Subject: A rover for prospecting trials

Hello,

We are preparing a search for ice in the dark craters at the Moon's poles. First we want to rehearse it on Earth, so we need a four-wheeled prospecting rover that drives over volcanic ash and rock at night, stops, takes a core from the ground and analyses it on board. We need one. It is a research vehicle on a middling budget.

It should weigh 280 kg and run at 48 V, using 200 W while driving. Our source supplies 120 W without a break. For the road it must fit a space 2.3 m long, 2.0 m wide and 1.8 m high, and a crane will load it.

On site it must straddle rocks 550 mm high, keep all four wheels on the ground with one of them on a 300 mm rock, climb 20 degrees and reach 5 cm/s. A wedged wheel needs 915 N m to free itself. Nothing may depend on air pressure. Expect fine dust and -10 to 40 °C. If the power fails, or someone stops it by hand or by radio, it must hold where it stands, on a slope too.

The drill must reach at least 0.9 m down and bring up a core at least 14 mm thick. Allow for 500 N of thrust and 22 N m at the bit. A crew will be present.

We supply the laser scanner (150 x 320 x 335 mm, 9 kg), which must look ahead from at least 1 m up while driving. We also supply the chromatograph (230 x 290 x 330 mm, 6 kg), the oven (150 x 150 x 270 mm, 3 kg) and the crusher (130 x 140 x 240 mm, 4 kg).

Regards

---

## Tall over rocks, low on the trailer

A vehicle that clears 550 mm and carries a one-metre drill is too tall for a 1.8 m space unless its height can change. I therefore hang the body between two side frames. Each is an inverted V of two 655 mm arms with a 710 mm wheel at each end. The pivots stand 355 + 655 sin(droop) above the ground, and the skid plate lies 249 mm under them.

| Arms below level | Clearance at mid-belly | Wheelbase | Use |
|---|---|---|---|
| 52° | 622 mm | 807 mm | straddling |
| 22° | 351 mm | 1,215 mm | driving |
| -9° | 3.5 mm | 1,294 mm | drilling, transport |

At the same angles, an arm under 563 mm would miss 550 mm of clearance. Lowering the body also brings the drill's foot down to the soil.

## Choices weighed

| Question | Chosen | Alternative | Why it loses |
|---|---|---|---|
| Height | Opening side frames | Fixed frame at driving height | 600 + 1,340 = 1.94 m tall; the drill also needs 350 mm more stroke |
| Lifting | One actuator per side, between the arms | One from the body to each arm | Locks the frames to the body, so they can't rock freely |
| Body pitch | Bar joined to a point beside the V's bisector | Bar joined to one arm | The body would pitch 30° between driving and full height |
| Steering | Wheels driven at different speeds | Four steered wheels | Four more drives, pivots and moving leads |

## Keeping four wheels down

The actuator stands on the rear arm and pushes a bell crank. Crank and front link are both 180 mm long, on pins 77 mm from the pivot, so their common pin stays on the bisector. End links run from the cranks, about 30 mm ahead of that line, to a bar across the body, which holds the body close to the mean pitch of the frames.

In the driving stance the frames rock 15° each way. One wheel on a 300 mm rock needs asin(300/1,215)/2 = 7°; at full height it needs 11°. Rubber buffers stop the bar at 6.05°. At full height an end link reaches dead centre at 8.3°.

I estimate 315 kg, or 3.09 kN: 773 N on each wheel and 1.55 kN on each side. Taken whole, though part of it is the side frame's own weight, that load acts 296 mm outside the shoulder of the pivot shaft, where the shaft is 40 mm and solid: 457 N m / 6,283 mm³ = 73 MPa. Two angular contact bearings, 85 mm between centres, carry about 5.5 and 7.1 kN.

At full height the rover could tip. Its wheels and hubs, 140 kg, lie 355 mm up. I take the other 175 kg on the high side, at 1,050 mm, and the common centre of mass 60 mm ahead of the pivots. That centre then lies 741 mm up, and the rover tips at atan(720/741) = 44° sideways and atan((403 - 60)/741) = 25° lengthwise. On a 5° side slope the lower side carries 1.55 + 0.14 = 1.69 kN, which asks 6.5 kN of its actuator. The computer therefore raises the body fully only where the inertial unit shows less than 5°. A 300 mm rock under one wheel adds 11° and the body's own tip 2°, so at full height the wheels stop above 18° lengthwise. Sideways they stop above 7°, where the lower side carries 1.55 + 0.20 = 1.75 kN and asks 6.7 kN; on level ground such a rock leans the body asin(150/1,440) = 6° at most. These limits, like those on speed and drilling, are work for the control software, which isn't in the model yet.

## What each axis needs

| Axis | Need | Supply |
|---|---|---|
| Wheel, 20° climb | 3,090 sin 20° / 4 x 0.355 = 94 N m, plus about 50 for rolling | 300 N m rated |
| Wheel, turning on the spot | 0.8 x 773 x 655/720 x 0.355 = 200 N m | 300 N m rated |
| Wheel, wedged | 915 N m | 3.5 N m x 400 x 0.75 = 1,050 N m |
| Actuator, full height on level ground, with the wheels driving inward | Last degree lifts 7.12 mm for 1.85 mm of stroke: 1.55 x 3.85 = 6.0 kN | 6.8 kN |
| Drill feed | 500 N x 5 mm / (2π x 0.9) = 0.44 N m | 2 N m; the controller limits the force |
| Drill spindle | 22 N m peak | 15 N m rated, 22 peak |

A wheel motor with a peak of 3 N m would miss 915 N m by 15 N m at 75% efficiency, and cold grease can cost more than that. 3.5 N m is enough down to 915 / (400 x 3.5) = 65.4%. The motor is wound to draw 25 A at that peak, which its plug is rated for, and takes about 9 A through a 15 A fuse. The gearhead then carries 17.5 N m of its 20, and the strain wave gear 1,050 N m of its 1,200. Four wheels and both actuators draw 44 A through the 50 A fuse of the motor bus, so the computer keeps the drill still while the wheels turn.

## Hubs inside the wheels

Each hub holds a 48 V motor with a spring-applied brake, a 5:1 planetary gearhead and an 80:1 strain wave gear. A crossed roller bearing carries the wheel, 90 mm outboard of the wheel's middle. In a turn it takes 773 x 0.09 + 618 x 0.355 = 289 N m. At 1,050 N m, each of the eight M10 cup screws on a 54 mm circle carries 4.9 kN by friction, which asks 32 kN of preload at a coefficient of 0.15, so they are of class 12.9. A lip seal and O-rings keep dust out.

The wheel is sprung by a ring of nylon cells between a welded aluminium rim and an aluminium hoop. Over 25 K nylon grows about 0.5 mm more in radius than the rim, so 1 mm of rubber lies on both sides of the ring. The tread is leather.

## A metre of core

The carriage has 1,010 mm of stroke. With the body down, the cutters reach 1.00 m into level ground. They leave a 16 mm core in a 31 mm hole. The feed screw stands beside the drill, so two blocks on each rail take the couple. Wire flights lift the cuttings into a hood that is open to the ground.

The spring catcher holds the core while the drill is drawn. A person then unscrews the crown and puts the core into the chute to the crusher. An automatic transfer would add another mechanism, and a crew is present. Unscrewing the crown puts hands at the cutters, under a raised body that only the actuators hold, so it is propped first. The crew brings four flat-topped axle stands, set to 550 mm and good for 10 kN each, where the whole rover weighs 3.09 kN. They stand on a 1.2 m board that is pushed in from the nose, so nobody reaches under an unpropped body. Two come under the pivot blocks and two under the front belly posts, and the way in from the tail stays open. The body is let down on to them and the main switch turned off. Its key comes out only at off, and stays with whoever goes under. Where the ground leans 5° or more the body isn't raised fully, so the rover first carries the core to flatter ground.

## Power, stopping and leads

Driving takes about 114 W for the computer, scanner, camera, radio, inertial unit and stop circuit. Rolling takes 0.2 x 3,090 N x 0.062 m/s = 38 W, or 77 W through a drive that is half efficient. That makes 191 W before brake coils, converter and controller losses. Two 48 V, 15 Ah batteries cover the 80 W shortfall for 18 hours while your source is connected at the tail socket; alone they last 7.

The stop button and the radio act on a safety relay and two contactors in series. When either contactor opens, every spring brake closes. Holding on 20° asks 94/400 = 0.24 N m at each motor.

Braided conduits arch from the body to the hollow arms. The drill's lead runs over a tower and hangs in a moving chain.

## Making one

One vehicle pays for no moulds beyond simple forming tools.

| Pieces | Material | Process and its demands |
|---|---|---|
| Chassis | 6061-T6 | Sawn tube, cut plate, welded; pivot bores finished afterwards |
| Arms, front links, bar | 7075-T6 | Milled from plate; arm pockets open to one side, under covers |
| Hub housings, carriers, caps | 6061-T6 | Turned; mating seats round |
| Pivot and output shafts | 42CrMo4 | Turned from heat-treated bar |
| Pin sleeves | 16MnCr5 | Turned, hardened, ground |
| Rims, spoke discs, barrels | 5052-H32 | Laser cut, rolled, welded; tabs set the discs |
| Cell segments | PA12 | Sintered, ten per wheel; joints halve a tube and its web |
| Body skins | ABS, 3 mm | Vacuum formed; 3° draft |
| Core tube, spindle | Stainless 304 | Drawn tube; turned bar |

Motors, gears, bearings, actuators, rails, ball screw and all electronics but the power board are bought.

## Building and servicing it

The chassis is welded and its bores finished. Hubs are built on the bench and bolted to the arms; each motor lead is coupled in the arm's pocket before the cover closes. The bar, the side frames and the electronics follow. The drill drops in from above, and its stay is shimmed to the masts. Skins and wheels go on last. The upper shells lift off their magnets, and eight bolts free a wheel.

## Check against the brief

| Target | Verdict |
|---|---|
| One vehicle, middling budget | Not costed; parts and making must be priced before release |
| 280 kg | Missed: about 315 kg estimated; aluminium and nylon keep the making simple but weigh more than composites. Can you accept 315 kg, or should we price lighter parts? |
| 48 V, 200 W driving | 48 V met; 191 W without brake coils, converter and controller losses, and a 90% efficient converter alone loses 13 W, so 200 W is missed at 6.2 cm/s; the computer therefore caps cruising at the speed where 200 W suffices, each 1 cm/s saving 12 W; that speed is to be found by test |
| 2.3 x 2.0 x 1.8 m | Met: 2.00 x 1.74 x 1.59 m, lowered |
| Crane loading | Four eyes fitted; to be tested |
| 550 mm rocks | Met on level ground: 622 mm at mid-belly and about 608 mm at its lower end, as the body tips 2°; each actuator has 0.8 kN in hand while the wheels drive inward; the computer bars raising it fully at a lean of 5° or more, and stops the wheels above 18° lengthwise and 7° sideways, where it would tip at 25° and 44°; full height on a side slope is to be tested |
| One wheel on 300 mm | Met: 7° of rock driving and 11° at full height, inside the buffers |
| 20° climb | Torque met; grip to be tested |
| 5 cm/s | Met as top speed: 6.2 cm/s; at 5 cm/s the sum with the converter's loss is 114 + 13 + 62 = 189 W, so brake coils and controllers may push cruising within 200 W below 5 cm/s: 11 W are left for them, so their draw must be added up from data sheets, then tested |
| 915 N m | Met only while the drive keeps 65.4% efficiency: 1,050 N m at 75%; what cold grease costs must be worked out from the gears' data, then tested at -10 °C |
| No air pressure | Met |
| Dust, -10 to 40 °C | To be tested; the batteries mustn't be charged below 0 °C, so they need a heater, which the model lacks |
| Holding after a stop | Spring brakes fitted, but their torque isn't stated: at least 0.24 N m must be confirmed for each motor; to be tested |
| 0.9 m deep, 14 mm core | Met: 1.00 m, 16 mm |
| 500 N, 22 N m at the bit | Met by the drives, 22 N m only as a peak |
| Scanner above 1 m | Met: window at 1.17 m |
| Analyser on board | Met, with the core loaded by hand |
| Crew present | Stop button and radio stop fitted; guards round the turning drill and the closing frames are still missing and must be added |

Three weak spots remain. On a hard, flat floor the middle of the belly stops 3.5 mm short, so the wheels still carry most of the weight while it drills, which asks up to 1.55 x 11.3/5.1 = 3.4 kN of each actuator's 6.8. Turning on the spot scrubs the leather treads, so their wear must be measured, and a tougher tread chosen if they don't last. The short pivot bearing span leaves little room for hard jolts, so the bearings' static rating must be checked before road trials.

design.py (build123d, millimetres) builds the pieces and their assembly, and ends with product, the parts list, where each made piece names the folder of its shop programs. Its other words: bodies: what moves as one, the first standing still; joins: how the copies of a body hold; joints: a tree, each at 0 in the pose drawn; stops: copies that meet at the end of a range; loops: pins that close a linkage; couples: gears, screws, belts and cables; rolls: how it runs on the floor; cables: drawn only; order: each copy with the way it comes from, and how far; show: about six seconds of the product at work; along: threaded on before the wire is fixed; digs: goes into the ground; yearly: how many are made in a year; spec: the ratings, loads, sizes and flows of such a product; drives: what moves each axis; tools: tool points with their payload; tolerances: datums, sizes and fits that matter, by piece. Part 1 of 6:

FILE: design.py
"""Four-wheeled lunar prospecting rover: rocking side frames of variable stance, hub drives, airless wheels and a core drill."""
import math
from bisect import bisect
from functools import cache
from itertools import accumulate

from build123d import *


# ================================================================ SIZES
# ---------------------------------------------------------------- stance (x ahead, y to the left)
WHEEL_R, WHEEL_W, TRACK = 355, 220, 1440
ARM_L = 655  # with the arms level the wheelbase is 1310
DROOP, DROOP_LOW, DROOP_HIGH = 22, -9, 52  # arms under level: as it stands, belly on the soil, wheelbase of 800
BAR_SWING = 6.05  # each way to a buffer: the side frames rock 15 degrees, opposed; at the highest stance an end link has its dead centre only at 8.3
PIVOT_H = WHEEL_R + ARM_L * math.sin(math.radians(DROOP))

# ---------------------------------------------------------------- threads and fits
PITCH = {3: 0.5, 4: 0.7, 5: 0.8, 6: 1, 8: 1.25, 10: 1.5, 12: 1.75, 16: 2, 25: 1.5}
TAP_DRILL = {3: 2.5, 4: 3.3, 5: 4.2, 6: 5, 8: 6.8, 10: 8.5, 12: 10.2, 16: 14, 25: 23.5}
CLEARANCE = {3: 3.4, 4: 4.5, 5: 5.5, 6: 6.6, 8: 9, 10: 11, 12: 13, 16: 17}
CAP_HEAD = {3: 5.5, 4: 7, 5: 8.5, 6: 10, 8: 13, 10: 16, 12: 18}  # ISO 4762
BUTTON_HEAD = {4: 7.6, 5: 9.5, 6: 10.5}  # ISO 7380
SUNK_HEAD = {6: 13.44}  # ISO 10642
NUT = {5: (8, 4.7, 6.2), 6: (10, 5.2, 7), 12: (18, 10.8, 14.4), 16: (24, 14.8, 19.6)}  # ISO 7040: across flats, steel, overall
EDGE = 0.5  # lead-in on turned edges
SLIP = 0.04  # off the diameter of a spigot or a running pin
PRESS = 0.01  # for a pressed bearing ring: off the bore, or on the journal
CLAMP_GAP = 0.5  # under the flange of a cover that clamps a bearing ring
RIVET_NUT = (6, 10)  # M4, hole and length: for threads in tube walls

# ---------------------------------------------------------------- body skin (from the middle of the pivot axis)
BODY_HALF_L, BODY_HALF_W, BELLY = 840, 450, 245
PLAN_FULLNESS = 2.8  # 2 is an ellipse
NOSE_FLAT = 40  # half width of the flat that closes each end
SKIN_DRAFT, SEAM = 3, 0.2  # each skin is trimmed SEAM short of the joint
SKIN_WALL = 3
# Rows of the three skins: distance from the pivots, height from the seam, fullness of the section
FRONT_ROWS = [(0, 190, 4), (100, 168, 4), (240, 156, 4), (370, 154, 4), (410, 170, 3.8), (440, 218, 3.6), (470, 250, 3.5), (515, 260, 3.4),
              (590, 242, 3.2), (660, 207, 3), (725, 160, 2.8), (785, 102, 2.5), (823, 50, 2.3), (BODY_HALF_L, 0, 2)]
REAR_ROWS = [(0, 190, 4), (45, 225, 4), (100, 290, 4), (165, 350, 4), (235, 372, 4), (320, 366, 4), (440, 340, 4), (580, 298, 3.8),
             (715, 232, 3.5), (782, 170, 3.1), (823, 95, 2.6), (BODY_HALF_L, 0, 2)]
UNDER_ROWS = [(0, 256, 5), (280, 254, 5), (400, 244, 4.8), (535, 220, 4.4), (670, 186, 3.9), (772, 142, 3.3), (820, 92, 2.7), (BODY_HALF_L, 0, 2)]
WELL_HALF_W, WELL_FRONT, WELL_BACK, WELL_R = 230, 350, 230, 30
PIVOT_NOTCH = 60  # the opening round each pivot
TAIL_NOTCH_X, TAIL_NOTCH_HALF_W, TAIL_NOTCH_H, TAIL_NOTCH_R = 800, 84, 90, 8
SPOIL_D = 150  # the opening in the belly round the drill
SKID_T, SKID_HALF_L, SKID_HALF_W, SKID_R = 4, 385, 305, 200  # plate under the flat of the belly
BELLY_SCREWS, BELLY_POST_X, BELLY_POST_D = [(x, y) for x in (-85, 140) for y in (-60, 80)], 340, 20
BELLY_SCREW_HOLE, BELLY_COLLAR_D = 12, 9  # the screws clamp the skid plate on steel collars, round which the skin can grow
SHELL_KNOB_AT, SHELL_KNOB = (400, 45), (6, 16, 5)  # on each flank of the front shell: x and z; shank, head and its height
FLANGE_T, FLANGE_W, FLANGE_FROM, FLANGE_TO = 5, 24, 50, 780  # strip in each rim that carries the magnets
MAGNET_D, MAGNET_X, SHELL_PIN_X, SHELL_PIN_D = 15, (120, 650), 400, 6  # the magnets hold each shell down, and two pins locate it

# ---------------------------------------------------------------- wheel (heights from the outer face of the arm)
ARM_Y, ARM_T = 510, 60
WHEEL_IN = TRACK / 2 - WHEEL_W / 2 - ARM_Y - ARM_T / 2
WHEEL_OUT = WHEEL_IN + WHEEL_W
TREAD_T, HOOP_T = 3, 2
CELLS, SEGMENTS = 60, 10  # the cells and webs inside it are sintered in nylon segments
GLUE_GAP, WELD_GAP = 0.15, 0.15  # the glue is elastic polyurethane
BAND_T, SOLE_T, CELL_TUBE_D, WEB_T = 2.5, 1.5, 27, 3  # the sole is the face that is glued into the lined hoop
RIM_R, RIM_T, ROOT_T, RIM_PANELS = 242, 2, 4, 4
LINER_T = 1  # rubber between the segments and both rim and hoop takes up their unlike growth
SPOKE_PAIRS, SPOKE_W, SPOKE_SPREAD, SPOKE_T = 16, 4.5, 8, 3  # spread: half the angle between the feet of a pair
SPOKE_DISCS, SPOKE_DISC_PITCH, SPOKE_INSET = 5, 48, 8
SPOKE_FOOT_RING, SPOKE_TIP_RING = 5, 5
SPOKE_TAB_W, SPOKE_TAB_PLAY = 12, 0.4  # a tab at each tip, in a slot of the rim, sets the pitch and stagger of the discs
BARREL_D, BARREL_WALL = 240, 3
BARREL_FLANGE_D, BARREL_FLANGE_BORE, BARREL_FLANGE_T, BARREL_COLLAR = 248, 212, 14, 3
DUST_RING_T, DUST_RING_BORE = 3, 171
CAP_FLAT_D, CAP_H, CAP_RIM_T, CAP_CENTRE_T = 120, 38, 6, 18
CAP_SCREWS, CAP_SCREW_CIRCLE = 12, 232
WHEEL_BOLTS, WHEEL_BOLT_CIRCLE, WHEEL_BOLT_SINK, WHEEL_PILOT = 8, 70, 7, 40

# ---------------------------------------------------------------- hub drive: all but the neck and collar of its housing lies inside the wheel
NECK_D, NECK_BORE, NECK_SPIGOT, NECK_SPIGOT_L, NECK_PLAY, HUB_D, HUB_BORE = 130, 84, 92, 10, 0.15, 166, 120
NECK_SCREWS, NECK_SCREW_CIRCLE, NECK_SCREW_SINK, NECK_ROOM = 8, 110, 9, 44
COLLAR_FROM, COLLAR_TO, HUB_FLANGE_FROM = 58, 80, 156
GEAR_D, GEAR_T, GEAR_SCREWS, GEAR_SCREW_CIRCLE = 155, 19, 8, 140  # size 45 strain wave gear
CUP_D, CUP_L, CUP_BOSS_D, CUP_BOSS_T, CUP_BORE, CUP_SCREW_CIRCLE = 116, 58, 72, 9, 36, 54
GEAR_RATIO, GEARHEAD_RATIO = 80, 5
PLATE_T, PLATE_Z = 10, 186
GEAR_Z = PLATE_Z + PLATE_T
RETAINER_D, RETAINER_T, RETAINER_PITCH, CUP_TOP = 100, 7.5, 1.5, GEAR_Z + CUP_L
ROLLER_BORE, ROLLER_D, ROLLER_W, ROLLER_Z, ROLLER_SHOULDERS = 80, 120, 16, CUP_TOP + 8, (91, 111)  # crossed roller bearing RB 8016
CARRIER_Z, CARRIER_SPIGOT, CARRIER_TOP, COVER_T = GEAR_Z + GEAR_T, 10, ROLLER_Z + ROLLER_W + 10, 6
SEAL_BORE, SEAL_D, SEAL_W = 90, 110, 8
O_RING_CORD, O_RING_GROOVE, O_RING_DEPTH, BONDED_SEAL = 2, 2.8, 1.5, (8.7, 14, 1)
OUTPUT_Z = WHEEL_OUT + CAP_H - CAP_CENTRE_T
GEARHEAD_D, GEARHEAD_L, GEARHEAD_PILOT, GEARHEAD_CIRCLE, GEARHEAD_SHAFT, GEARHEAD_SINK = 62, 70, 40, 52, 14, 5.5
MOTOR_D, MOTOR_L, MOTOR_FLANGE, MOTOR_FLANGE_T, MOTOR_CIRCLE, MOTOR_SHAFT, MOTOR_KEY, ROTOR_D = 64, 78, 70, 8, 82, 11, 4, 38
BRAKE_L, ENCODER_L, WAVE_T, LEAD_OUTLET = 30, 18, 22, (24, 20)
MOTOR_Z = PLATE_Z - GEARHEAD_L

# ---------------------------------------------------------------- arms (x from the pivot to the axle, y up); outlines wrap round circles (x, y, radius)
PIVOT_BOSS_R, EYE_R = 40, 20
LINK_PIN_AT, ACTUATOR_PIN_AT = (57, 52), (545, 185)
ARM_LOWER = [(130, -508, -475), (368, -68, 22), (450, -165, -100)]
ARM_UPPER = [(425, 165, -100), (340, 66, 22), (197, 298, -250), (169, 298, -250)]
HORN_ROOT = (505, 85, -20)
ARM_WALL, ARM_FLOOR, ARM_COVER_T = 11, 4, 3
POCKET_ROOT, POCKET_TIP = [(135, 26), (135, -10)], [(563, -43), (563, 43)]  # centres of the pocket's corners
COVER_FROM, COVER_TO = 100, 588
COVER_SCREWS = [(112, 42), (160, 42.5), (215, 43), (280, 56.5), (340, 82.5), (400, 62.5), (460, 59.5), (520, 59.5), (579, 48),
                (579, -48), (505, -59.5), (430, -61.5), (368, -84.5), (310, -62.5), (250, -42.5), (183, -30.5), (112, -22)]
GASKET_T, GASKET_SQUEEZE = 1, 0.2
TONGUE_L, FORK_GAP, SIDE_PLAY = 88, 28, 0.2
PIN_FLANGE, PIVOT_FLANGE, PIN_BUSH_L, PIVOT_BUSH_L = (24, 1), (58, 2.5), 12, 16  # wrapped bushes ISO 3547
TONGUE_T, PIVOT_TONGUE_T, PIVOT_TONGUE_R = FORK_GAP - 2 * PIN_FLANGE[1] - SIDE_PLAY, FORK_GAP - 2 * PIVOT_FLANGE[1] - SIDE_PLAY, 44
FORK_DEPTH_UPPER, FORK_DEPTH_LOWER, FORK_STEP, FORK_R = 86, 58, 20, 11
CABLE_WAY, VENT_PLUG_L = 25, 10  # drilled from the arm's tip through the hub seat to the pocket, and tapped M25 x 1.5 for a vent plug
MOTOR_PLUG, MOTOR_PLUG_X, PLUG_CLIP = (22, 100), 470, (1.5, 20)  # the motor's lead is coupled in the pocket, under the cover
GLAND_AT, GLAND_THREAD, GLAND_H, GLAND_BORE, CONDUIT_D = (183, 48), 25, 34, 21, 26
GROMMET_LEAN, GROMMET_HOLE, DRIVE_LEAD_D = 12, 16, 7  # the actuator's lead leaves the hollow flank of the rear arm through a grommet that seals on it
LEAD_RUN = 85  # the lead bows over and runs this far beside the tube to its socket, which gives it slack for every stance
SET_SCREW_ANGLE, SHAFT_FLAT = 135, 21

# ---------------------------------------------------------------- pivots and linkage
SHAFT_D, SHAFT_SEAT_D, SHAFT_BORE, SHAFT_HEAD_D, SHAFT_HEAD_T, PIVOT_BUSH_D = 45, 40, 24, 56, 5, 50
PIVOT_BEARING_D, PIVOT_BEARING_W, PIVOT_SPAN, PIVOT_LIP_BORE = 68, 15, 100, 63  # 7008 pair
SHOULDER_Y, SHAFT_TAIL, PIVOT_NUT_T, END_PLAY = 424, 14, 11, 0.2
ROCKER_CAP_D, ROCKER_CAP_T, ROCKER_CAP_CIRCLE, SENSOR_SCREWS, PIVOT_RETAINER_T = 88, 20, 78, 46, 5
SENSOR_MAGNET, MAGNET_HOLDER = (6, 3), (24, 12)  # the aluminium holder keeps the steel of the shaft 9 away from the magnet
PIN_D, PIN_BUSH_D, PIN_BOLT_HOLE = 16, 18, 12.1  # each pin is a hard sleeve on an M12 bolt
LINK_L, CHEEK_T = 180, 10
CRANK_ROD_AT, CRANK_NOSE_AT, CRANK_NOSE_R, CRANK_THROAT = (210, 60), (196, -27), 16, (146, -52, -32)
CRANK_W = FORK_GAP + 2 * CHEEK_T
LINK_WAIST, LINK_POCKET_W, LINK_WEB = 32, 20, 6
ACTUATOR_BODY, ACTUATOR_TUBE_D, ACTUATOR_ROD_D, ACTUATOR_ROD_L, ACTUATOR_SOCKET = 415, 42, 28, 400, (140, -52)
BALL_W, ROD_END_L, WASHER_T, JAM_NUT_T, LINK_ROD_D, LINK_THREAD_L = 16, 50, 2.5, 6, 16, 26  # rod ends ISO 12240-4, M12
BALL_Y = ARM_Y - CRANK_W / 2 - WASHER_T - BALL_W / 2
BAR_X, BAR_Z, BAR_T, BAR_CHORD, BAR_END_CHORD, BAR_NECK, BAR_SHOULDER = 280, 207, 22, 90, 56, 30, 420
BAR_HALF_L = BALL_Y - BALL_W / 2 - WASHER_T
BAR_EDGE_SCREWS = (388, 408)
BAR_BEARING, BAR_BEARING_Z = (20, 42, 12), (140, 202)  # 6004, far enough apart to bear a weight on the end of the bar
BAR_HUB_D, BAR_HUB_SPIGOT, BAR_HUB_BORE, BAR_HUB_FLANGE, BAR_HUB_CIRCLE = 54, 52, 37, (80, 8), 66
BAR_POST_D, BAR_POST_FOOT, BAR_POST_SHOULDER, BAR_POST_STUD, POST_THREAD_L, POST_WASHER_T = 36, 6, 25, 33, 31, 3
POST_RELIEF, EYE_SLEEVE = 10, (10.5, 16, 10)  # they give the screws of the post and of the mast eyes a length to stretch
BUFFER_D, BUFFER_L, BUFFER_STUD, BUFFER_POST = 40, 15, 12, (30, 15)  # hard rubber, 900 N/mm: they stop the side frames, and lie beyond a rock of 500
CRANK_EYE, MAST_EYE = (12, 30, 11, 21, 5.5), (10, 25, 9, 17.5, 5)  # lifting eyes: thread, collar, its height, radius of the ring and of its section

# ---------------------------------------------------------------- chassis (from the middle of the pivot axis)
TUBE, TUBE_WALL, HEAVY_WALL = 30, 2, 4  # heavy where the pivot blocks, the mast eyes and the prism bear on a tube
RING_X, RING_Y, RING_ANGLE = 170, 203, 30
RING_TOP, RING_BOTTOM = 120, SKIN_WALL - BELLY
UPRIGHT_Y, DIAGONAL_ANGLE, DIAGONAL_FOOT = 178, 20, 34
BLOCK_T, BLOCK_BOSS, BLOCK_IN, BLOCK_BOSS_IN, BLOCK_OUT = 40, 88, 262, 320, 428
BLOCK_SCREW_Y = 285
BLOCK_WINDOWS = [[(322, 62, 9), (410, 62, 9), (354, 104, 9), (322, 104, 9)],
                 [(280, -118, 12), (280, -196, 12), (328, -196, 12), (410, -104, 12), (410, -62, 12), (332, -62, 12)]]
PAD_T, PAD_Y = 10, (-110, 158)
DECK_T, DECK_MARGIN, GUSSET_T, GUSSET_L, GUSSET_H = 10, 8, 6, 72, 170
SCANNER_LEADS, DECK_HOLE, DECK_NOSE_R = [(WELL_FRONT - 8, y) for y in (-30, 30)], 22, 19  # grommets in the nose of the deck
CABLE_RING, CABLE_RING_Z = (12, 68, 30), 71
DECK_TOP = RING_TOP + DECK_T
MAST, MAST_WALL, MAST_X, MAST_Y, MAST_KNEE_Z, MAST_CRANK, MAST_TOP, MAST_CAP_T = 50, 3, 265, 135, 232, 35, 1115, 16
MAST_FOOT_Z = MAST_KNEE_Z + (MAST_X - RING_X) / math.tan(math.radians(MAST_CRANK))
MAST_CABLE_Z, CAMERA_CABLE_Z, MAST_CABLE_HOLE = 165, 880, 16
MAST_HOLES, MAST_HOLE_D = [(-12, 985), (8, 955)], 9.5  # spare fixings in the outer wall of each mast: ahead of its middle, z
MAST_TIE_X, MAST_TIE_Z, MAST_EYE_Y, STAY_T, STAY_BOLT_Y = 255, 690, 70, 6, 35
STAY_HOLE, STAY_WASHER, STAY_SHIM = 13, (6.6, 22, 2), (6.6, 24, 4)  # the stay has 3.5 of play each way, and its shims are peeled to fit
POST, POST_KNEE_Z, POST_LEAN, POST_HEAD_L, BRIDGE_Z = 40, 350, 24, 160, 470
BRIDGE_X = -RING_X - (BRIDGE_Z - POST_KNEE_Z) * math.tan(math.radians(POST_LEAN))
BULKHEAD_T, BULKHEAD_Z, BULKHEAD_BOLT_Z = 2, (135, 338), (160, 310)
TRAY_T, TRAY_Z, TRAY_FROM, TRAY_SHOULDER, TRAY_TO, TRAY_HALF_W, TRAY_END_HALF_W = 4, -155, 200, 480, 690, 358, 215
TRAY_TOP = TRAY_Z + TRAY_T
RAIL_L, STRUT_Z = 415, 62
PANEL_T, PANEL_Y, PANEL_Z = 4, (18, 160), (-225, 105)  # plates that carry the servo controllers
CONTROLLER, CONTROLLER_Y, CONTROLLER_Z, CONTROLLER_SCREWS = (66, 110, 26), (54, 124), (-85, 35), 90
CONTROLLER_SOCKETS = {"power": (0, -34, 18), "motor": (-8, 0, 22), "switches": (23, 0, 14), "bus right": (-16, 35, 14), "bus left": (16, 35, 14)}  # across, up, diameter
CONDUIT_PLATE_T, CONDUIT_PLATE_X, CONDUIT_PLATE_Y, CONDUIT_X, CONDUIT_Y = 6, (-125, 125), (172, 258), (45, -15), 198
TAIL_T, TAIL_HALF_W, TAIL_FOOT, TAIL_KNEE, TAIL_X, TAIL_TOP, TAIL_LIP, TAIL_BEND_R = 5, 80, 650, 706, 820, 84, 36, 8
TAIL_SCREWS, TAIL_FITTINGS_Z, TAIL_FITTINGS_Y, TAIL_HOLE = [(670, -55), (670, 55)], 38, (0, -50, 50), 22.5

# ---------------------------------------------------------------- mast equipment
SCANNER, SCANNER_AT, SCANNER_TILT = (150, 320, 335), (405, 0, 480), 15
WINDOW, WINDOW_Z = (170, 55), 112
BRACKET_T, BRACKET_H, BRACKET_PITCH = 4, 30, 24
UPPER_BRACKET, LOWER_BRACKET = (398, 630), (335, 398)  # middle of the screws in the scanner: x, z
CAMERA_AT, CAMERA_TILT, CAMERA_FOOT, CAMERA_SCREW_Z, CAMERA_SCREWS, CAMERA_BAR = (312, 0, 960), 40, 44, -22, 30, (40, 5)
CAMERA_BASE, CAMERA_HEAD = (84, 52), (70, 100)
DISC_D, DISC_H, WHIP_D, WHIP_L, ANTENNA_STUD = 150, 42, 15, 205, 16
TOWER, TOWER_WALL, TOWER_Y, TOWER_TOP = 50, 3, 130, 1280
TOWER_X = TUBE / 2 + TOWER / 2 - RING_X
TIE_T, TIE_H, TIE_Z = 5, 22, (755, 1085)
CHAIN_R, CHAIN_H, CHAIN_W, CHAIN_PITCH, CHAIN_BACK_Z, CHAIN_FRONT_Z = 38, 20, 28, 20, 240, 490
CHAIN_LUG, CHAIN_LUG_T, TOWER_PLUG, SADDLE_H = 30, 5, 36, 10
CHAIN_END, CHAIN_END_SCREWS = (44, 28, 3), 32  # flange of the end links of the moving chain, which hangs in a loop between tower and carriage
PRISM_FOOT_D, PRISM_FOOT_H, PRISM_POLE_D, PRISM_POLE_L, PRISM_STUD, PRISM_D, PRISM_H = 56, 30, 12, 125, 13, 62, 102

# ---------------------------------------------------------------- drill (on the axis of the body)
STROKE, OVERRUN = 1010, 2
COLUMN_X, COLUMN_W, COLUMN_LEG, COLUMN_WALL, COLUMN_TOP = 80, 130, 40, 8, 1026  # x is that of the rail seats
RAIL_SEAT = 1  # milled into the back of the channel after welding; it leaves each rail a shoulder
COLUMN_HOLE, COLUMN_HOLE_PITCH, COLUMN_HOLE_Z, COLUMN_HOLES = 36, 100, -120, 12
DRILL_PLATE_T = 12
FOOT_Z, FOOT_H, HOOD_WALL, FOOT_POST_D = RING_BOTTOM + PAD_T, 56, 6, 20  # the foot is a hood, open to the ground, which holds the litre of spoil from a hole
FOOT_TOP = FOOT_Z + FOOT_H
COLUMN_FOOT = FOOT_TOP + DRILL_PLATE_T
HEAD_Z = COLUMN_TOP + DRILL_PLATE_T
FOOT_SCREWS = [(-62, 66), (-62, -66), (100, -88), (108, 100)]
HEAD_SCREWS, HEAD_SCREW_HOLE, HEAD_WASHER = [(103, y) for y in (-44, 0, 44)], 8.5, (6.4, 17, 3)  # M6 on DIN 7349 washers: head and foot can be set 1.2 each way
RAIL, RAIL_Y, RAIL_PITCH, RAIL_HOLES, RAIL_TOP_HOLE, RAIL_END, RAIL_SINK = 15, 50, 60, 20, 1003, 15, 5.3  # size 15 profile rail, screwed at every other hole
STOP_Y, STOP_SLEEVE_L = 37, 10
SWITCH_Y, SWITCH_D, SWITCH_L, SWITCH_GAP = 26, 8, 50, 2  # M8 x 1 proximity switches see the carriage come to each end; the upper one is its home
GUIDE, GUIDE_H, GUIDE_HOLES, GUIDE_THREAD_L, GUIDE_Z = (34, 61), 28, 26, 5, (895, 965)  # two blocks on each rail take the offset of the feed screw as a couple
CARRIAGE_Z, CARRIAGE_T, CARRIAGE_BACK, CARRIAGE_BACK_H = 875, 70, 15.5, 110
CARRIAGE_FACE = COLUMN_X - GUIDE_H
LOOP_X = TOWER_X + TOWER / 2 + CHAIN_END[2] + CHAIN_W / 2  # the plane of the moving chain
CARRIAGE_NOSE = LOOP_X + CHAIN_W / 2 + CHAIN_END[2]
FEED_AT, FEED_D, FEED_LEAD, FEED_NUT_D, FEED_NUT_CIRCLE, FEED_NUT_FLANGE = (58, 112), 20, 5, 36, 47, (58, 10)  # ball screw 20 x 5, DIN 69051 nut
DRILL_BEARING, SHOULDER_BORE, WAVE_SPRING = (15, 32, 9), 28, (26.5, 32, 1.5)  # 6002
MOUNT_D, MOUNT_BORE, MOUNT_H, MOUNT_LIP, MOUNT_CIRCLE, KEY_HOLE, KEY_HOLE_PITCH, DRILL_MOTOR_FLANGE_T = 64, 32, 70, 3, 52, 20, 23, 10
DRILL_MOTOR_D, SPINDLE_MOTOR_L, FEED_MOTOR_L, SPINDLE_COUPLING, FEED_COUPLING = 42, 215, 130, (29, 45), (25, 32)
SPINDLE_COLLAR_D, SPINDLE_DROP, SPINDLE_SPIGOT, JOURNAL_NUT_T, DRIVE_SHAFT = 30, 10, 32, 9, 12
CORE_TUBE_D, CORE_TUBE_WALL, CORE_BOLT_DROP = 25, 2.5, 15
CORE_TOP, CORE_BOTTOM = CARRIAGE_Z - SPINDLE_DROP, -231
FLIGHT_WIRE, FLIGHT_PITCH, FLIGHT_TURNS, FLIGHTS, FLIGHT_START = 2.5, 25, 14, 3, 1.5  # three lengths, end to end, lift the cuttings from the crown out of the hole
CROWN_D, CROWN_BORE, CROWN_H, CUTTERS, CUTTER = 30, 17, 10, 3, (7.5, 4, 6)  # the cutters stand 0.5 proud inside and out: hole 31, core 16
CROWN_THREAD, CROWN_PITCH, CROWN_SPIGOT = 22, 1, 12  # right-handed, so that drilling tightens it
GULLET_W, GULLET_DEPTH, FLUTE_W, FLUTE_ANGLES = 4, 4, 6, (-19, -87)  # ahead of each cutter a gullet leads the cuttings to a flute, and that to the flights
CATCHER_BAND, CATCHER_BAND_T, CATCHER_FINGER_L, CATCHER_WALL, CATCHER_BORE, CATCHER_FINGERS = 6, 0.8, 26, 0.2, 14.5, 12  # the core bends each finger 0.75
CATCHER_SEAT = CROWN_SPIGOT + CATCHER_BAND + 0.2
GUIDE_BUSH_BORE, GUIDE_BUSH_D, GUIDE_BUSH_FLANGE, GUIDE_BUSH_PRESS = 32.5, 42, (50, 4), 0.08
BRUSH_D, BRUSH_T, BRUSH_BOSS_D = 48, 6, 60  # under the bush: it sweeps the spoil off the flights

# ---------------------------------------------------------------- units on the trays: size, places (x, y), spread of their screws, rows of sockets
FRONT_UNITS = {"Battery": ((250, 145, 200), [(345, -278), (345, 278)], (210, 105), (2, 1)), "Generator simulator": ((110, 400, 220), [(615, 0)], (70, 260), (1, 2)),
               "Computer": ((120, 125, 150), [(475, -88)], (90, 95), (3, 3)), "Converter": ((100, 60, 40), [(335, -128)], (80, 0), (2, 1)),
               "Drive fuse box": ((110, 50, 45), [(340, -65)], (90, 0), (5, 2)), "Contactor": ((76, 44, 70), [(335, 42), (335, -10)], (60, 0), (3, 1)),
               "Precharge module": ((90, 30, 40), [(335, 87)], (70, 0), (4, 1)), "Safety relay": ((76, 44, 90), [(335, 133)], (60, 0), (3, 2)),
               "Inertial unit": ((60, 44, 50), [(508, -296)], (40, 0), (2, 1)), "Radio": ((100, 60, 30), [(525, -238)], (80, 0), (4, 1)),
               "Fuse box": ((90, 50, 40), [(525, 251)], (70, 0), (4, 2))}
REAR_UNITS = {"Chromatograph": ((230, 290, 330), [(-520, 0)], (190, 240), (1, 5)), "Crusher": ((130, 140, 240), [(-300, -60)], (100, 110), (1, 1)),
              "Oven": ((150, 150, 270), [(-330, -278)], (110, 110), (1, 2))}
UNITS = FRONT_UNITS | REAR_UNITS
SOCKET_D, SOCKET_H, SOCKET_PITCH = 14, 10, 20  # a keyed M12 socket; for the cores of 10 mm2, an M6 stud under a rubber boot
CHUTE_D, CHUTE_WALL, CHUTE_FROM, CHUTE_TO, CHUTE_CAP, CHUTE_SLOT = 25, 2, 20, 180, (1.5, 15), (27, 40)  # a tube at 45 degrees from the well down to the crusher
INLET_AT, INLET_D, INLET_L, INLET_SCREW = (15, -35), 34, 45, 35  # on the lid of the crusher
HOSE_X, HOSE_Z, HOSE_D, PORT_D, PORT_L = -345, 20, 12, 16, 16  # the hose falls at 45 degrees from the crusher to the oven
BOARD, BOARD_AT, BOARD_T, BOARD_HOLES, STANDOFF_H = (100, 130), (475, 85), 2, (88, 118), 12
TERMINAL_X, TERMINAL_PITCH = 43, 26
TERMINALS = {name: (side * TERMINAL_X, (k - 1.5) * TERMINAL_PITCH) for side, names in (
    (-1, ("supply", "drives", "safety relay")), (1, ("computer", "radio", "scanner", "analyser"))) for k, name in enumerate(names)}

UP, DOWN, AHEAD, ASTERN = Vector(0, 0, 1), Vector(0, 0, -1), Vector(1, 0, 0), Vector(-1, 0, 0)
LEFT, RIGHT = Vector(0, 1, 0), Vector(0, -1, 0)
ON_TOP, HANGING = (Align.CENTER, Align.CENTER, Align.MIN), (Align.CENTER, Align.CENTER, Align.MAX)


# ================================================================ SKETCHES AND FEATURES
def polar(radius, degrees):
    return radius * math.cos(math.radians(degrees)), radius * math.sin(math.radians(degrees))


def bolt_circle(d, count, first=0):
    return [polar(d / 2, first + 360 * k / count) for k in range(count)]


def corners_of(width, height):
    """The corners of a centred rectangle; two points if one of its sides is 0."""
    return list(dict.fromkeys((x * width / 2, y * height / 2) for x in (-1, 1) for y in (-1, 1)))


def facing(point, way):
    """A place whose z points that way: the side from which a hole is drilled or a screw goes in."""
    return Location(Plane(Vector(point), z_dir=Vector(way)))


def wrapped(circles):
    """The face inside a line drawn anticlockwise round circles (x, y, radius); a negative radius is a hollow."""
    runs = []
    for (x0, y0, r0), (x1, y1, r1) in zip(circles, circles[1:] + circles[:1]):
        out = math.atan2(y1 - y0, x1 - x0) - math.acos((r0 - r1) / math.hypot(x1 - x0, y1 - y0))
        runs.append([Vector(x + r * math.cos(out), y + r * math.sin(out)) for x, y, r in ((x0, y0, r0), (x1, y1, r1))])
    edges = []
    for (a, b), (c, _) in zip(runs, runs[1:] + runs[:1]):
        edges += [Edge.make_line(a, b)] + ([Edge.make_tangent_arc(b, b - a, c)] if (c - b).length > 1e-6 else [])
    return Face(Wire(edges))


def outline(corners):
    """The face inside anticlockwise corners (x, y), or (x, y, radius) where they are rounded."""
    circles = []
    for before, (x, y, *radius), after in zip(corners[-1:] + corners, corners, corners[1:] + corners[:1]):
        a, b = ((Vector(*p[:2]) - Vector(x, y)).normalized() for p in (before, after))
        r = sum(radius)
        centre = Vector(x, y) + (a + b) * (r / abs(a.cross(b).Z))
        circles.append((centre.X, centre.Y, math.copysign(r, b.cross(a).Z)))
    return wrapped(circles)


def half_section(corners, edge=EDGE):
    """The section (radius, height) of a turned piece, ready to revolve, with its square outside corners chamfered."""
    points = [Vector(*p) for p in corners]
    sense = math.copysign(1, sum(a.cross(b).Z for a, b in zip(points, points[1:] + points[:1])))
    cut = []
    for before, p, after in zip(points[-1:] + points, points, points[1:] + points[:1]):
        a, b = (before - p).normalized(), (after - p).normalized()
        room = min((before - p).length, (after - p).length) > 2.2 * edge
        cut += [p + a * edge, p + b * edge] if edge and p.X and room and sense * b.cross(a).Z > 0.99 else [p]
    return Plane.XZ * Face(Wire.make_polygon(cut))


def ring_section(bore_d, d, z0, z1, edge=EDGE):
    return half_section([(bore_d / 2, z0), (d / 2, z0), (d / 2, z1), (bore_d / 2, z1)], edge)


def o_ring_groove(seat_d, z):
    """In a spigot that enters a bore of seat_d."""
    revolve(ring_section(seat_d - 2 * O_RING_DEPTH, seat_d, z - O_RING_GROOVE / 2, z + O_RING_GROOVE / 2, 0), Axis.Z, mode=Mode.SUBTRACT)


def stud_end(size, z, length):
    """Section of a thread that runs out from a shoulder at z: relief, thread and chamfered tip, outward from the shoulder."""
    way, pitch = math.copysign(1, length), PITCH[size]
    root = size / 2 - round(0.75 * pitch, 1)
    relief = z + way * math.ceil(2 * pitch)
    return [(root, z), (root, relief), (size / 2, relief + way * (size / 2 - root)), (size / 2, z + length - way * (size / 2 - root)), (root, z + length), (0, z + length)]


def bore(d, depth):
    """A hole down from each of the current locations."""
    Cylinder(d / 2, depth, align=HANGING, mode=Mode.SUBTRACT)


def fitted_bore(d, depth, through=False):
    """A seat with a lead-in at its mouth, or at both."""
    bore(d, depth)
    Cone(d / 2, d / 2 + EDGE, EDGE, align=HANGING, mode=Mode.SUBTRACT)
    if through:
        with Locations((0, 0, -depth)):
            Cone(d / 2 + EDGE, d / 2, EDGE, align=ON_TOP, mode=Mode.SUBTRACT)


def tapped(size, depth):
    """A blind thread, drilled three pitches deeper."""
    bore(size, depth)
    bore(TAP_DRILL[size], depth + math.ceil(3 * PITCH[size]))


def counterbored(size, sink, depth):
    bore(CLEARANCE[size], depth)
    bore(CAP_HEAD[size] + 1, sink)


def at_height(points, z):
    return Locations(*[(x, y, z) for x, y in points])


def from_below(points, z):
    return Locations(*[facing((x, y, z), DOWN) for x, y in points])


def ring(bore_d, d, z0, z1, edge=EDGE):
    with BuildPart() as part:
        revolve(ring_section(bore_d, d, z0, z1, edge), Axis.Z)
    return part.part


def plate(face, thickness, holes=()):
    """A flat piece on z = 0, with through holes (diameter, points)."""
    with BuildPart() as part:
        extrude(face, thickness, dir=UP)
        for d, points in holes:
            with at_height(points, thickness):
                bore(d, thickness)
    return part.part


def rectangle(x0, y0, x1, y1, radius=0):
    return outline([(x0, y0, radius), (x1, y0, radius), (x1, y1, radius), (x0, y1, radius)])


def sawn_tube(side, wall, length, start=0, end=0, holes=()):
    """Square tube along x; each end is mitred about z by its angle. Holes: (diameter, depth, place)."""
    with BuildPart() as part:
        with BuildSketch(Plane.YZ.offset(-side)):
            Rectangle(side, side)
            Rectangle(side - 2 * wall, side - 2 * wall, mode=Mode.SUBTRACT)
        extrude(amount=length + 2 * side)
        split(bisect_by=Plane((0, 0, 0), z_dir=polar(1, -start)))
        split(bisect_by=Plane((length, 0, 0), z_dir=polar(1, -end)), keep=Keep.BOTTOM)
        for d, depth, place in holes:
            with Locations(place):
                bore(d, depth)
    return part.part


# ================================================================ BODY
def oval(turn, fullness):
    """A point on a unit oval: a circle at a fullness of 2, nearly square at 6."""
    return tuple(math.copysign(abs(v) ** (2 / fullness), v) for v in (math.cos(turn), math.sin(turn)))


def half_width(x):
    return BODY_HALF_W * max(1 - abs(x / BODY_HALF_L) ** PLAN_FULLNESS, 0) ** (1 / PLAN_FULLNESS)


def evenly(points, count):
    """count points at even steps along a chain of points."""
    run = [0, *accumulate(math.dist(a, b) for a, b in zip(points, points[1:]))]
    spots = [(min(bisect(run, s := run[-1] * k / (count - 1)), len(run) - 1), s) for k in range(count)]
    return [tuple(u + (v - u) * (s - run[i - 1]) / (run[i] - run[i - 1]) for u, v in zip(points[i - 1], points[i])) for i, s in spots]


def stations(rows, count):
    """Sections (x, half width, height, fullness) at even steps from the pivots to the end, on curves through the rows that never overshoot them."""
    marks = [x - half_width(x) for x, *_ in rows]
    steps = [b - a for a, b in zip(marks, marks[1:])]
    rates = [[(v - u) / h for u, v in zip(a[1:], b[1:])] for a, b, h in zip(rows, rows[1:], steps)]
    slopes = [rates[0], *([2 * p * q / (p + q) if p * q > 0 else 0 for p, q in zip(a, b)] for a, b in zip(rates, rates[1:])), rates[-1]]
    fine = []
    for i in range(2000):
        x = BODY_HALF_L * math.sin(i * math.pi / 4000)
        k = bisect(marks, x - half_width(x)) - 1
        h = steps[k]
        t = (x - half_width(x) - marks[k]) / h
        if half_width(x) > NOSE_FLAT:
            fine.append((x, half_width(x), *((1 + 2 * t) * (1 - t) ** 2 * a + t * (1 - t) ** 2 * h * p + t * t * (3 - 2 * t) * b + t * t * (t - 1) * h * q
                                            for a, b, p, q in zip(rows[k][1:], rows[k + 1][1:], slopes[k], slopes[k + 1]))))
    return evenly(fine, count)


def skin(sections, wall=0, foot=8):
    """The solid over the seam that is lofted through the sections, or with wall the room inside it. Its sides run on for foot under the seam."""
    lean, grid = math.tan(math.radians(SKIN_DRAFT)), []
    for x, width, height, fullness in sections:
        arch = [(width * c, (height + foot) * s - foot) for c, s in (oval(k * math.pi / 600, fullness) for k in range(601))]
        grid.append([Vector(x * (1 - lean * z / BODY_HALF_L), y * (1 - lean * z / BODY_HALF_W), z) for y, z in evenly(arch, 31)])
    wires = []
    for i, row in enumerate(grid):
        before, after = grid[max(i - 1, 0)], grid[min(i + 1, len(grid) - 1)]
        points = [p + (after[k] - before[k]).cross(row[min(k + 1, len(row) - 1)] - row[max(k - 1, 0)]).normalized() * wall for k, p in enumerate(row)]
        if not i and not sections[0][0]:  # the open end lies on x = 0
            points = [p - (b - a) * (p.X / (b - a).X) for p, a, b in zip(points, row, after)]
        elif i in (0, len(grid) - 1):  # the closed ends are flat
            points = [Vector(sections[i][0] * (1 - lean * p.Z / BODY_HALF_L) - math.copysign(wall, p.X), p.Y, p.Z) for p in points]
        wires.append(Wire([Edge.make_spline(points, parameters=list(range(len(points)))), Edge.make_line(points[-1], points[0])]))
    return Solid.make_loft(wires)


@cache
def front_skin(wall=0):
    return skin(stations(FRONT_ROWS, 56), wall)


@cache
def rear_skin(wall=0):
    return skin(stations(REAR_ROWS, 44), wall)


@cache
def under_skin(wall=0):
    half = stations(UNDER_ROWS, 30)
    return skin([(-x, *rest) for x, *rest in half[:0:-1]] + half, wall).split(Plane.XY.offset(BELLY - wall), Keep.BOTTOM)


@cache
def shell_knobs():
    """Where a knob stands square on each flank of the front shell."""
    x, z = SHELL_KNOB_AT
    return [facing(*front_skin().find_intersection_points(Axis((x, side * BODY_HALF_W, z), (0, -side, 0)))[0]) for side in (-1, 1)]


def make_front_shell():
    with BuildPart() as part:
        add(front_skin())
        split(bisect_by=Plane.XY.offset(SEAM))
        split(bisect_by=Plane.YZ.offset(SEAM))
        add(front_skin(SKIN_WALL), mode=Mode.SUBTRACT)
        extrude(rectangle(-WELL_FRONT, -WELL_HALF_W, WELL_FRONT, WELL_HALF_W, WELL_R), BODY_HALF_W, dir=UP, mode=Mode.SUBTRACT)
        with Locations(*shell_knobs()):
            Cylinder(SHELL_KNOB[0] / 2 + 0.1, 4 * SKIN_WALL, mode=Mode.SUBTRACT)
        Cylinder(PIVOT_NOTCH / 2, 3 * BODY_HALF_W, rotation=(90, 0, 0), mode=Mode.SUBTRACT)
    return part.part


def make_rear_shell():
    with BuildPart() as part:
        add(rear_skin())
        split(bisect_by=Plane.XY.offset(SEAM))
        split(bisect_by=Plane.YZ.offset(SEAM))
        add(rear_skin(SKIN_WALL), mode=Mode.SUBTRACT)
        extrude(rectangle(-WELL_BACK, -WELL_HALF_W, WELL_BACK, WELL_HALF_W, WELL_R), BODY_HALF_W, dir=UP, mode=Mode.SUBTRACT)
        Cylinder(PIVOT_NOTCH / 2, 3 * BODY_HALF_W, rotation=(90, 0, 0), mode=Mode.SUBTRACT)
        notch = rectangle(-TAIL_NOTCH_HALF_W, -TAIL_NOTCH_H, TAIL_NOTCH_HALF_W, TAIL_NOTCH_H, TAIL_NOTCH_R)
        extrude(Plane.YZ.offset(TAIL_NOTCH_X) * notch, BODY_HALF_L - TAIL_NOTCH_X, dir=AHEAD, mode=Mode.SUBTRACT)
    return part.part


def make_underbody():
    """Built belly up."""
    with BuildPart() as part:
        add(under_skin())
        split(bisect_by=Plane.XY.offset(SEAM))
        add(under_skin(SKIN_WALL), mode=Mode.SUBTRACT)
        Cylinder(PIVOT_NOTCH / 2, 3 * BODY_HALF_W, rotation=(90, 0, 0), mode=Mode.SUBTRACT)
        with Locations((0, 0, BELLY)):
            bore(SPOIL_D, SKIN_WALL)
        with at_height([(x, -y) for x, y in BELLY_FIXINGS], BELLY):
            bore(BELLY_SCREW_HOLE, SKIN_WALL)
    return part.part


def rim_point(x, inset):
    """The point that lies inset inside the seam at x."""
    along = Vector(2, half_width(x + 1) - half_width(x - 1)).normalized()
    return x + along.Y * inset, half_width(x) - along.X * inset


BELLY_POSTS = [(end * BELLY_POST_X, side * UPRIGHT_Y) for end in (1, -1) for side in (-1, 1)]
BELLY_FIXINGS = BELLY_SCREWS + BELLY_POSTS + corners_of(0, 2 * BLOCK_SCREW_Y)
FLANGE_INSET = SKIN_WALL + FLANGE_T * math.tan(math.radians(SKIN_DRAFT)) + 0.15  # room for the glue
*MAGNETS, SHELL_PIN = (rim_point(x, FLANGE_INSET + FLANGE_W / 2) for x in (*MAGNET_X, SHELL_PIN_X))


def make_rim_flange():
    marks = [x for x, _ in evenly([(x, half_width(x)) for x in range(FLANGE_FROM, FLANGE_TO + 1)], 16)]
    with BuildPart() as part:
        with BuildSketch():
            with BuildLine():
                outer = Spline([rim_point(x, FLANGE_INSET) for x in marks])
                inner = Spline([rim_point(x, FLANGE_INSET + FLANGE_W) for x in marks])
                Line(outer @ 0, inner @ 0)
                Line(outer @ 1, inner @ 1)
            make_face()
            with Locations(*MAGNETS):
                Circle(MAGNET_D / 2 + 0.05, mode=Mode.SUBTRACT)
            with Locations(SHELL_PIN):
                Circle(SHELL_PIN_D / 2 + 0.05, mode=Mode.SUBTRACT)
        extrude(amount=FLANGE_T, dir=UP)
    return part.part


def make_skid_plate():
    """Its lower face is up. It takes the stones when the body is let down to drill, and bears on the pad, the belly posts and the pivot blocks."""
    sink = (SUNK_HEAD[6] - CLEARANCE[6]) / 2
    with BuildPart() as part:
        extrude(rectangle(-SKID_HALF_L, -SKID_HALF_W, SKID_HALF_L, SKID_HALF_W, SKID_R), SKID_T, dir=UP)
        with Locations((0, 0, SKID_T)):
            bore(SPOIL_D, SKID_T)
        with at_height([(x, -y) for x, y in BELLY_FIXINGS], SKID_T):
            bore(CLEARANCE[6], SKID_T)
            Cone(CLEARANCE[6] / 2, SUNK_HEAD[6] / 2, sink, align=HANGING, mode=Mode.SUBTRACT)
    return part.part


def make_shell_knob():
    """The front shell is lifted off its magnets by these."""
    shank, head, height = SHELL_KNOB
    with BuildPart() as part:
        revolve(Plane.XZ * outline([(0, -SKIN_WALL), (shank / 2, -SKIN_WALL), (shank / 2, 0), (head / 2, 0), (head / 2, height, 3), (0, height)]), Axis.Z)
    return part.part


def make_shell_pin():
    """The shank is glued into the lower flange; the thinner nose leaves the upper one half a millimetre of play."""
    shank, nose = SHELL_PIN_D / 2, SHELL_PIN_D / 2 - 0.5
    with BuildPart() as part:
        revolve(half_section([(0, -FLANGE_T), (shank, -FLANGE_T), (shank, 0), (nose, 0), (nose, 3), (nose - 1, 4), (0, 4)], 0), Axis.Z)
    return part.part


# ================================================================ WHEEL
RING_R = WHEEL_R - TREAD_T
BARREL_L = WHEEL_W - DUST_RING_T - BARREL_FLANGE_T
CAP_SCREW_POINTS = bolt_circle(CAP_SCREW_CIRCLE, CAP_SCREWS)
WHEEL_BOLT_POINTS = bolt_circle(WHEEL_BOLT_CIRCLE, WHEEL_BOLTS, 180 / WHEEL_BOLTS)
DISC_SEATS = [((k + 0.5) * 180 / SPOKE_PAIRS, SPOKE_INSET + k * SPOKE_DISC_PITCH) for k in range(SPOKE_DISCS)]  # turn and height of each spoke disc
RIM_ARC = 360 / RIM_PANELS - 0.03  # clockwise from x; the rest is the gap of the seam
RIM_SLOTS = [(angle, z + SPOKE_T / 2) for turn, z in DISC_SEATS for k in range(SPOKE_PAIRS) if (angle := (360 * k / SPOKE_PAIRS - turn) % 360) < RIM_ARC]


def make_tread():
    return ring(2 * RING_R, 2 * WHEEL_R, 0, WHEEL_W, 0)


def make_shear_hoop():
    """It bears the stones, and ties the segments into one ring."""
    return ring(2 * (RING_R - HOOP_T), 2 * RING_R, 0, WHEEL_W, 0)


def make_hoop_liner():
    return ring(2 * (RING_R - HOOP_T - LINER_T), 2 * (RING_R - HOOP_T), 0, WHEEL_W, 0)


def make_cell_segment():
    """A row of tubes lies between the hoop and an inner band; radial webs hang the rim from them. Each end halves a tube and its web, so that no joint lies in a free span."""
    sole, root = RING_R - HOOP_T - LINER_T - GLUE_GAP, RIM_R + RIM_T + LINER_T + GLUE_GAP
    tube_r = sole - SOLE_T / 3 - CELL_TUBE_D / 2
    inner_band, span = tube_r - CELL_TUBE_D / 2 - BAND_T / 2, 360 / SEGMENTS
    cells = dict(count=CELLS // SEGMENTS + 1, start_angle=-span / 2, angular_range=span, endpoint=True)
    with BuildPart() as part:
        with BuildSketch():
            for outside, thickness in ((sole, SOLE_T), (inner_band + BAND_T, BAND_T), (root + ROOT_T, ROOT_T)):
                Circle(outside)
                Circle(outside - thickness, mode=Mode.SUBTRACT)
            with PolarLocations(tube_r, **cells):
                Circle(CELL_TUBE_D / 2)
                Circle(CELL_TUBE_D / 2 - BAND_T, mode=Mode.SUBTRACT)
            with PolarLocations((root + inner_band) / 2 + 1, **cells):
                Rectangle(inner_band - root, WEB_T)
            with Locations((GLUE_GAP / 2 / math.sin(math.radians(span / 2)), 0)):
                Polygon((0, 0), polar(2 * WHEEL_R, -span / 2), polar(2 * WHEEL_R, span / 2), align=None, mode=Mode.INTERSECT)
        extrude(amount=WHEEL_W)
    return part.part


def make_rim():
    """A quarter of the rim. Each is laid on the discs, which give it its radius; their tabs are plug welded and dressed flush, so no ring seam pulls it out of round."""
    with BuildPart() as part:
        revolve(ring_section(2 * RIM_R, 2 * (RIM_R + RIM_T), 0, WHEEL_W, 0), -Axis.Z, RIM_ARC)
        with Locations(*[Rot(0, 0, -angle) * Pos(RIM_R, 0, z) for angle, z in RIM_SLOTS]):
            Box(4 * RIM_T, SPOKE_TAB_W + SPOKE_TAB_PLAY, SPOKE_T + SPOKE_TAB_PLAY, mode=Mode.SUBTRACT)
    return part.part


def make_rim_liner():
    return ring(2 * (RIM_R + RIM_T), 2 * (RIM_R + RIM_T + LINER_T), 0, WHEEL_W, 0)


def make_spoke_disc():
    """Pairs of spokes that meet at the rim; each disc stands half a pitch round from the last, so that they cross, and is stitch welded to the barrel."""
    foot_r, tip_r = BARREL_D / 2 + SPOKE_FOOT_RING, RIM_R - SPOKE_TIP_RING
    with BuildPart() as part:
        with BuildSketch():
            for outside, inside in ((RIM_R - WELD_GAP, tip_r), (foot_r, BARREL_D / 2 + WELD_GAP)):
                Circle(outside)
                Circle(inside, mode=Mode.SUBTRACT)
            spokes = []
            for k in range(SPOKE_PAIRS):
                for side in (-1, 1):
                    foot, tip = (Vector(polar(r, 360 * k / SPOKE_PAIRS + side * lean)) for r, lean in ((foot_r - 2, SPOKE_SPREAD), (tip_r + 2, 0)))
                    across = (tip - foot).normalized().cross(UP) * (SPOKE_W / 2)
                    spokes.append(Face(Wire.make_polygon([foot + across, tip + across, tip - across, foot - across])))
            add(spokes)
            with PolarLocations(RIM_R - 0.5, SPOKE_PAIRS):
                Trapezoid(SPOKE_TAB_W + 1, RIM_T, 45, rotation=-90, align=(Align.CENTER, Align.MIN))
        extrude(amount=SPOKE_T)
    return part.part


def make_wheel_barrel():
    return ring(BARREL_D - 2 * BARREL_WALL, BARREL_D, 0, BARREL_L, 0)


def make_dust_ring():
    return ring(DUST_RING_BORE, BARREL_D, 0, DUST_RING_T, 0)


def make_barrel_flange():
    """Its collar centres it on the barrel, and stops the outer disc. Face, pilot and threads are cut after welding, true to the rim."""
    bore_r, rim, collar = BARREL_FLANGE_BORE / 2, BARREL_FLANGE_D / 2, BARREL_D / 2 + WELD_GAP
    with BuildPart() as part:
        revolve(half_section([(bore_r, 0), (collar, 0), (collar, -BARREL_COLLAR), (rim, -BARREL_COLLAR), (rim, BARREL_FLANGE_T), (bore_r + EDGE, BARREL_FLANGE_T),
                              (bore_r, BARREL_FLANGE_T - EDGE)], 0), Axis.Z)
        with at_height(CAP_SCREW_POINTS, BARREL_FLANGE_T):
            bore(6, BARREL_FLANGE_T)
    return part.part


def make_hub_cap():
    rim, spigot, seat = BARREL_FLANGE_D / 2, (BARREL_FLANGE_BORE - 0.2) / 2, CAP_H - CAP_CENTRE_T
    with BuildPart() as part:
        revolve(half_section([(0, seat + 6), (WHEEL_PILOT / 2, seat + 6), (WHEEL_PILOT / 2, seat), (CAP_FLAT_D / 2, seat), (spigot - 5, 2), (spigot - 5, -4), (spigot, -4),
                              (spigot, 0), (rim, 0), (rim, CAP_RIM_T), (spigot + 3, CAP_RIM_T), (spigot, CAP_RIM_T + 6), (CAP_FLAT_D / 2 + 24, CAP_H - 12),
                              (CAP_FLAT_D / 2, CAP_H), (0, CAP_H)]), Axis.Z)
        with at_height(WHEEL_BOLT_POINTS, CAP_H):
            counterbored(10, WHEEL_BOLT_SINK, CAP_CENTRE_T)
        with at_height(CAP_SCREW_POINTS, CAP_RIM_T):
            bore(CLEARANCE[6], CAP_RIM_T)
    return part.part

# ================================================================ HUB DRIVE (each piece at its height over the arm's outer face)
NECK_SCREW_POINTS = bolt_circle(NECK_SCREW_CIRCLE, NECK_SCREWS, 180 / NECK_SCREWS)
GEAR_SCREW_POINTS = bolt_circle(GEAR_SCREW_CIRCLE, GEAR_SCREWS)
CUP_SCREW_POINTS = bolt_circle(CUP_SCREW_CIRCLE, WHEEL_BOLTS)
GEARHEAD_SCREW_POINTS = bolt_circle(GEARHEAD_CIRCLE, 4)
MOTOR_SCREW_POINTS = bolt_circle(MOTOR_CIRCLE, 4, 45)
HOUSING_TOP = CARRIER_Z + CARRIER_SPIGOT
COVER_SCREW_POINTS = bolt_circle(GEAR_SCREW_CIRCLE, GEAR_SCREWS, 180 / GEAR_SCREWS)
ROLLER_TOP, COVER_TOP = ROLLER_Z + ROLLER_W, CARRIER_TOP + CLAMP_GAP + COVER_T
NECK_O_RING, GEAR_O_RING, COVER_O_RING = (NECK_SPIGOT, -NECK_SPIGOT_L / 2), (GEAR_D, CARRIER_Z + CARRIER_SPIGOT / 2), (ROLLER_D, ROLLER_TOP + 4)  # bore that it seals, height
BRAKE_Z = MOTOR_Z - MOTOR_L - BRAKE_L
WAVE_Z = GEAR_Z + 2


def make_hub_housing():
    neck, hub, spigot = NECK_D / 2, HUB_D / 2, (NECK_SPIGOT - NECK_PLAY) / 2
    with BuildPart() as part:
        revolve(half_section([(NECK_BORE / 2, -NECK_SPIGOT_L), (spigot, -NECK_SPIGOT_L), (spigot, 0), (neck, 0), (neck, COLLAR_FROM - 10), (hub, COLLAR_FROM), (hub, COLLAR_TO), (neck, COLLAR_TO),
                              (neck, HUB_FLANGE_FROM), (hub, HUB_FLANGE_FROM), (hub, HOUSING_TOP), (GEAR_D / 2, HOUSING_TOP), (GEAR_D / 2, PLATE_Z),
                              (HUB_BORE / 2, PLATE_Z), (HUB_BORE / 2, COLLAR_FROM - 10), (NECK_BORE / 2, 30)]), Axis.Z)
        o_ring_groove(*NECK_O_RING)
        with from_below(NECK_SCREW_POINTS, 0):
            tapped(8, 22)
        with at_height(GEAR_SCREW_POINTS, PLATE_Z):
            tapped(8, 20)
    return part.part


def make_gearhead_plate():
    with BuildPart() as part:
        revolve(ring_section(GEARHEAD_PILOT, GEAR_D - SLIP, PLATE_Z, GEAR_Z), Axis.Z)
        with at_height(GEAR_SCREW_POINTS, GEAR_Z):
            bore(CLEARANCE[8], PLATE_T)
        with at_height(GEARHEAD_SCREW_POINTS, GEAR_Z):
            counterbored(5, GEARHEAD_SINK, PLATE_T)
    return part.part


def make_bearing_carrier():
    spigot, outside, lip = (GEAR_D - SLIP) / 2, GEAR_D / 2 + 2, ROLLER_SHOULDERS[1] / 2
    with BuildPart() as part:
        revolve(half_section([(CUP_D / 2 + 3, CARRIER_Z), (spigot, CARRIER_Z), (spigot, HOUSING_TOP + 0.5), (outside, HOUSING_TOP + 0.5), (outside, CARRIER_TOP),
                              (ROLLER_D / 2, CARRIER_TOP), (ROLLER_D / 2, ROLLER_Z), (lip, ROLLER_Z), (lip, ROLLER_Z - 5), (CUP_D / 2 + 3, ROLLER_Z - 5)]), Axis.Z)
        o_ring_groove(*GEAR_O_RING)
        with at_height(GEAR_SCREW_POINTS, CARRIER_TOP):
            bore(CLEARANCE[8], CARRIER_TOP - CARRIER_Z)
        with at_height(COVER_SCREW_POINTS, CARRIER_TOP):
            tapped(5, 12)
    return part.part


def make_seal_cover():
    """The presser flange of the wheel bearing: it stands clear of the carrier, so that its screws clamp the split outer ring."""
    spigot, outside, lip, nose, under = (ROLLER_D - 0.1) / 2, GEAR_D / 2 + 2, SEAL_D / 2 - 1.5, ROLLER_SHOULDERS[1] / 2, COVER_TOP - COVER_T
    with BuildPart() as part:
        revolve(half_section([(nose, ROLLER_TOP), (spigot, ROLLER_TOP), (spigot, under), (outside, under), (outside, COVER_TOP), (SEAL_D / 2, COVER_TOP),
                              (SEAL_D / 2, COVER_TOP - SEAL_W), (lip, COVER_TOP - SEAL_W), (lip, ROLLER_TOP + 1), (nose, ROLLER_TOP + 1)]), Axis.Z)
        o_ring_groove(*COVER_O_RING)
        with at_height(GEAR_SCREW_POINTS, COVER_TOP):  # the heads of the gear screws pass it
            bore(BONDED_SEAL[1] + 1, COVER_T)
        with at_height(COVER_SCREW_POINTS, COVER_TOP):
            bore(CLEARANCE[5], COVER_T)
    return part.part


def make_output_shaft():
    """The flexspline is screwed straight to its end; M80 x 1.5 behind the journal takes the bearing retainer."""
    tail, pilot, nose, journal = CUP_TOP - CUP_BOSS_T + 2, (CUP_BORE - SLIP) / 2, (WHEEL_PILOT - SLIP) / 2, ROLLER_BORE / 2
    with BuildPart() as part:
        revolve(half_section([(0, tail), (pilot, tail), (pilot, CUP_TOP), (journal - 1.1, CUP_TOP), (journal, CUP_TOP + 1.1), (journal, ROLLER_Z - 1.1), (journal - 1.1, ROLLER_Z),
                              (journal - 1.1, ROLLER_Z + 2.5), (journal, ROLLER_Z + 2.5), (journal, ROLLER_TOP), (SEAL_BORE / 2, ROLLER_TOP), (SEAL_BORE / 2, OUTPUT_Z), (nose, OUTPUT_Z),
                              (nose, OUTPUT_Z + 5), (0, OUTPUT_Z + 5)]), Axis.Z)
        with from_below(CUP_SCREW_POINTS, CUP_TOP):
            tapped(10, 19)
        with at_height(WHEEL_BOLT_POINTS, OUTPUT_Z):
            tapped(10, 22)
    return part.part
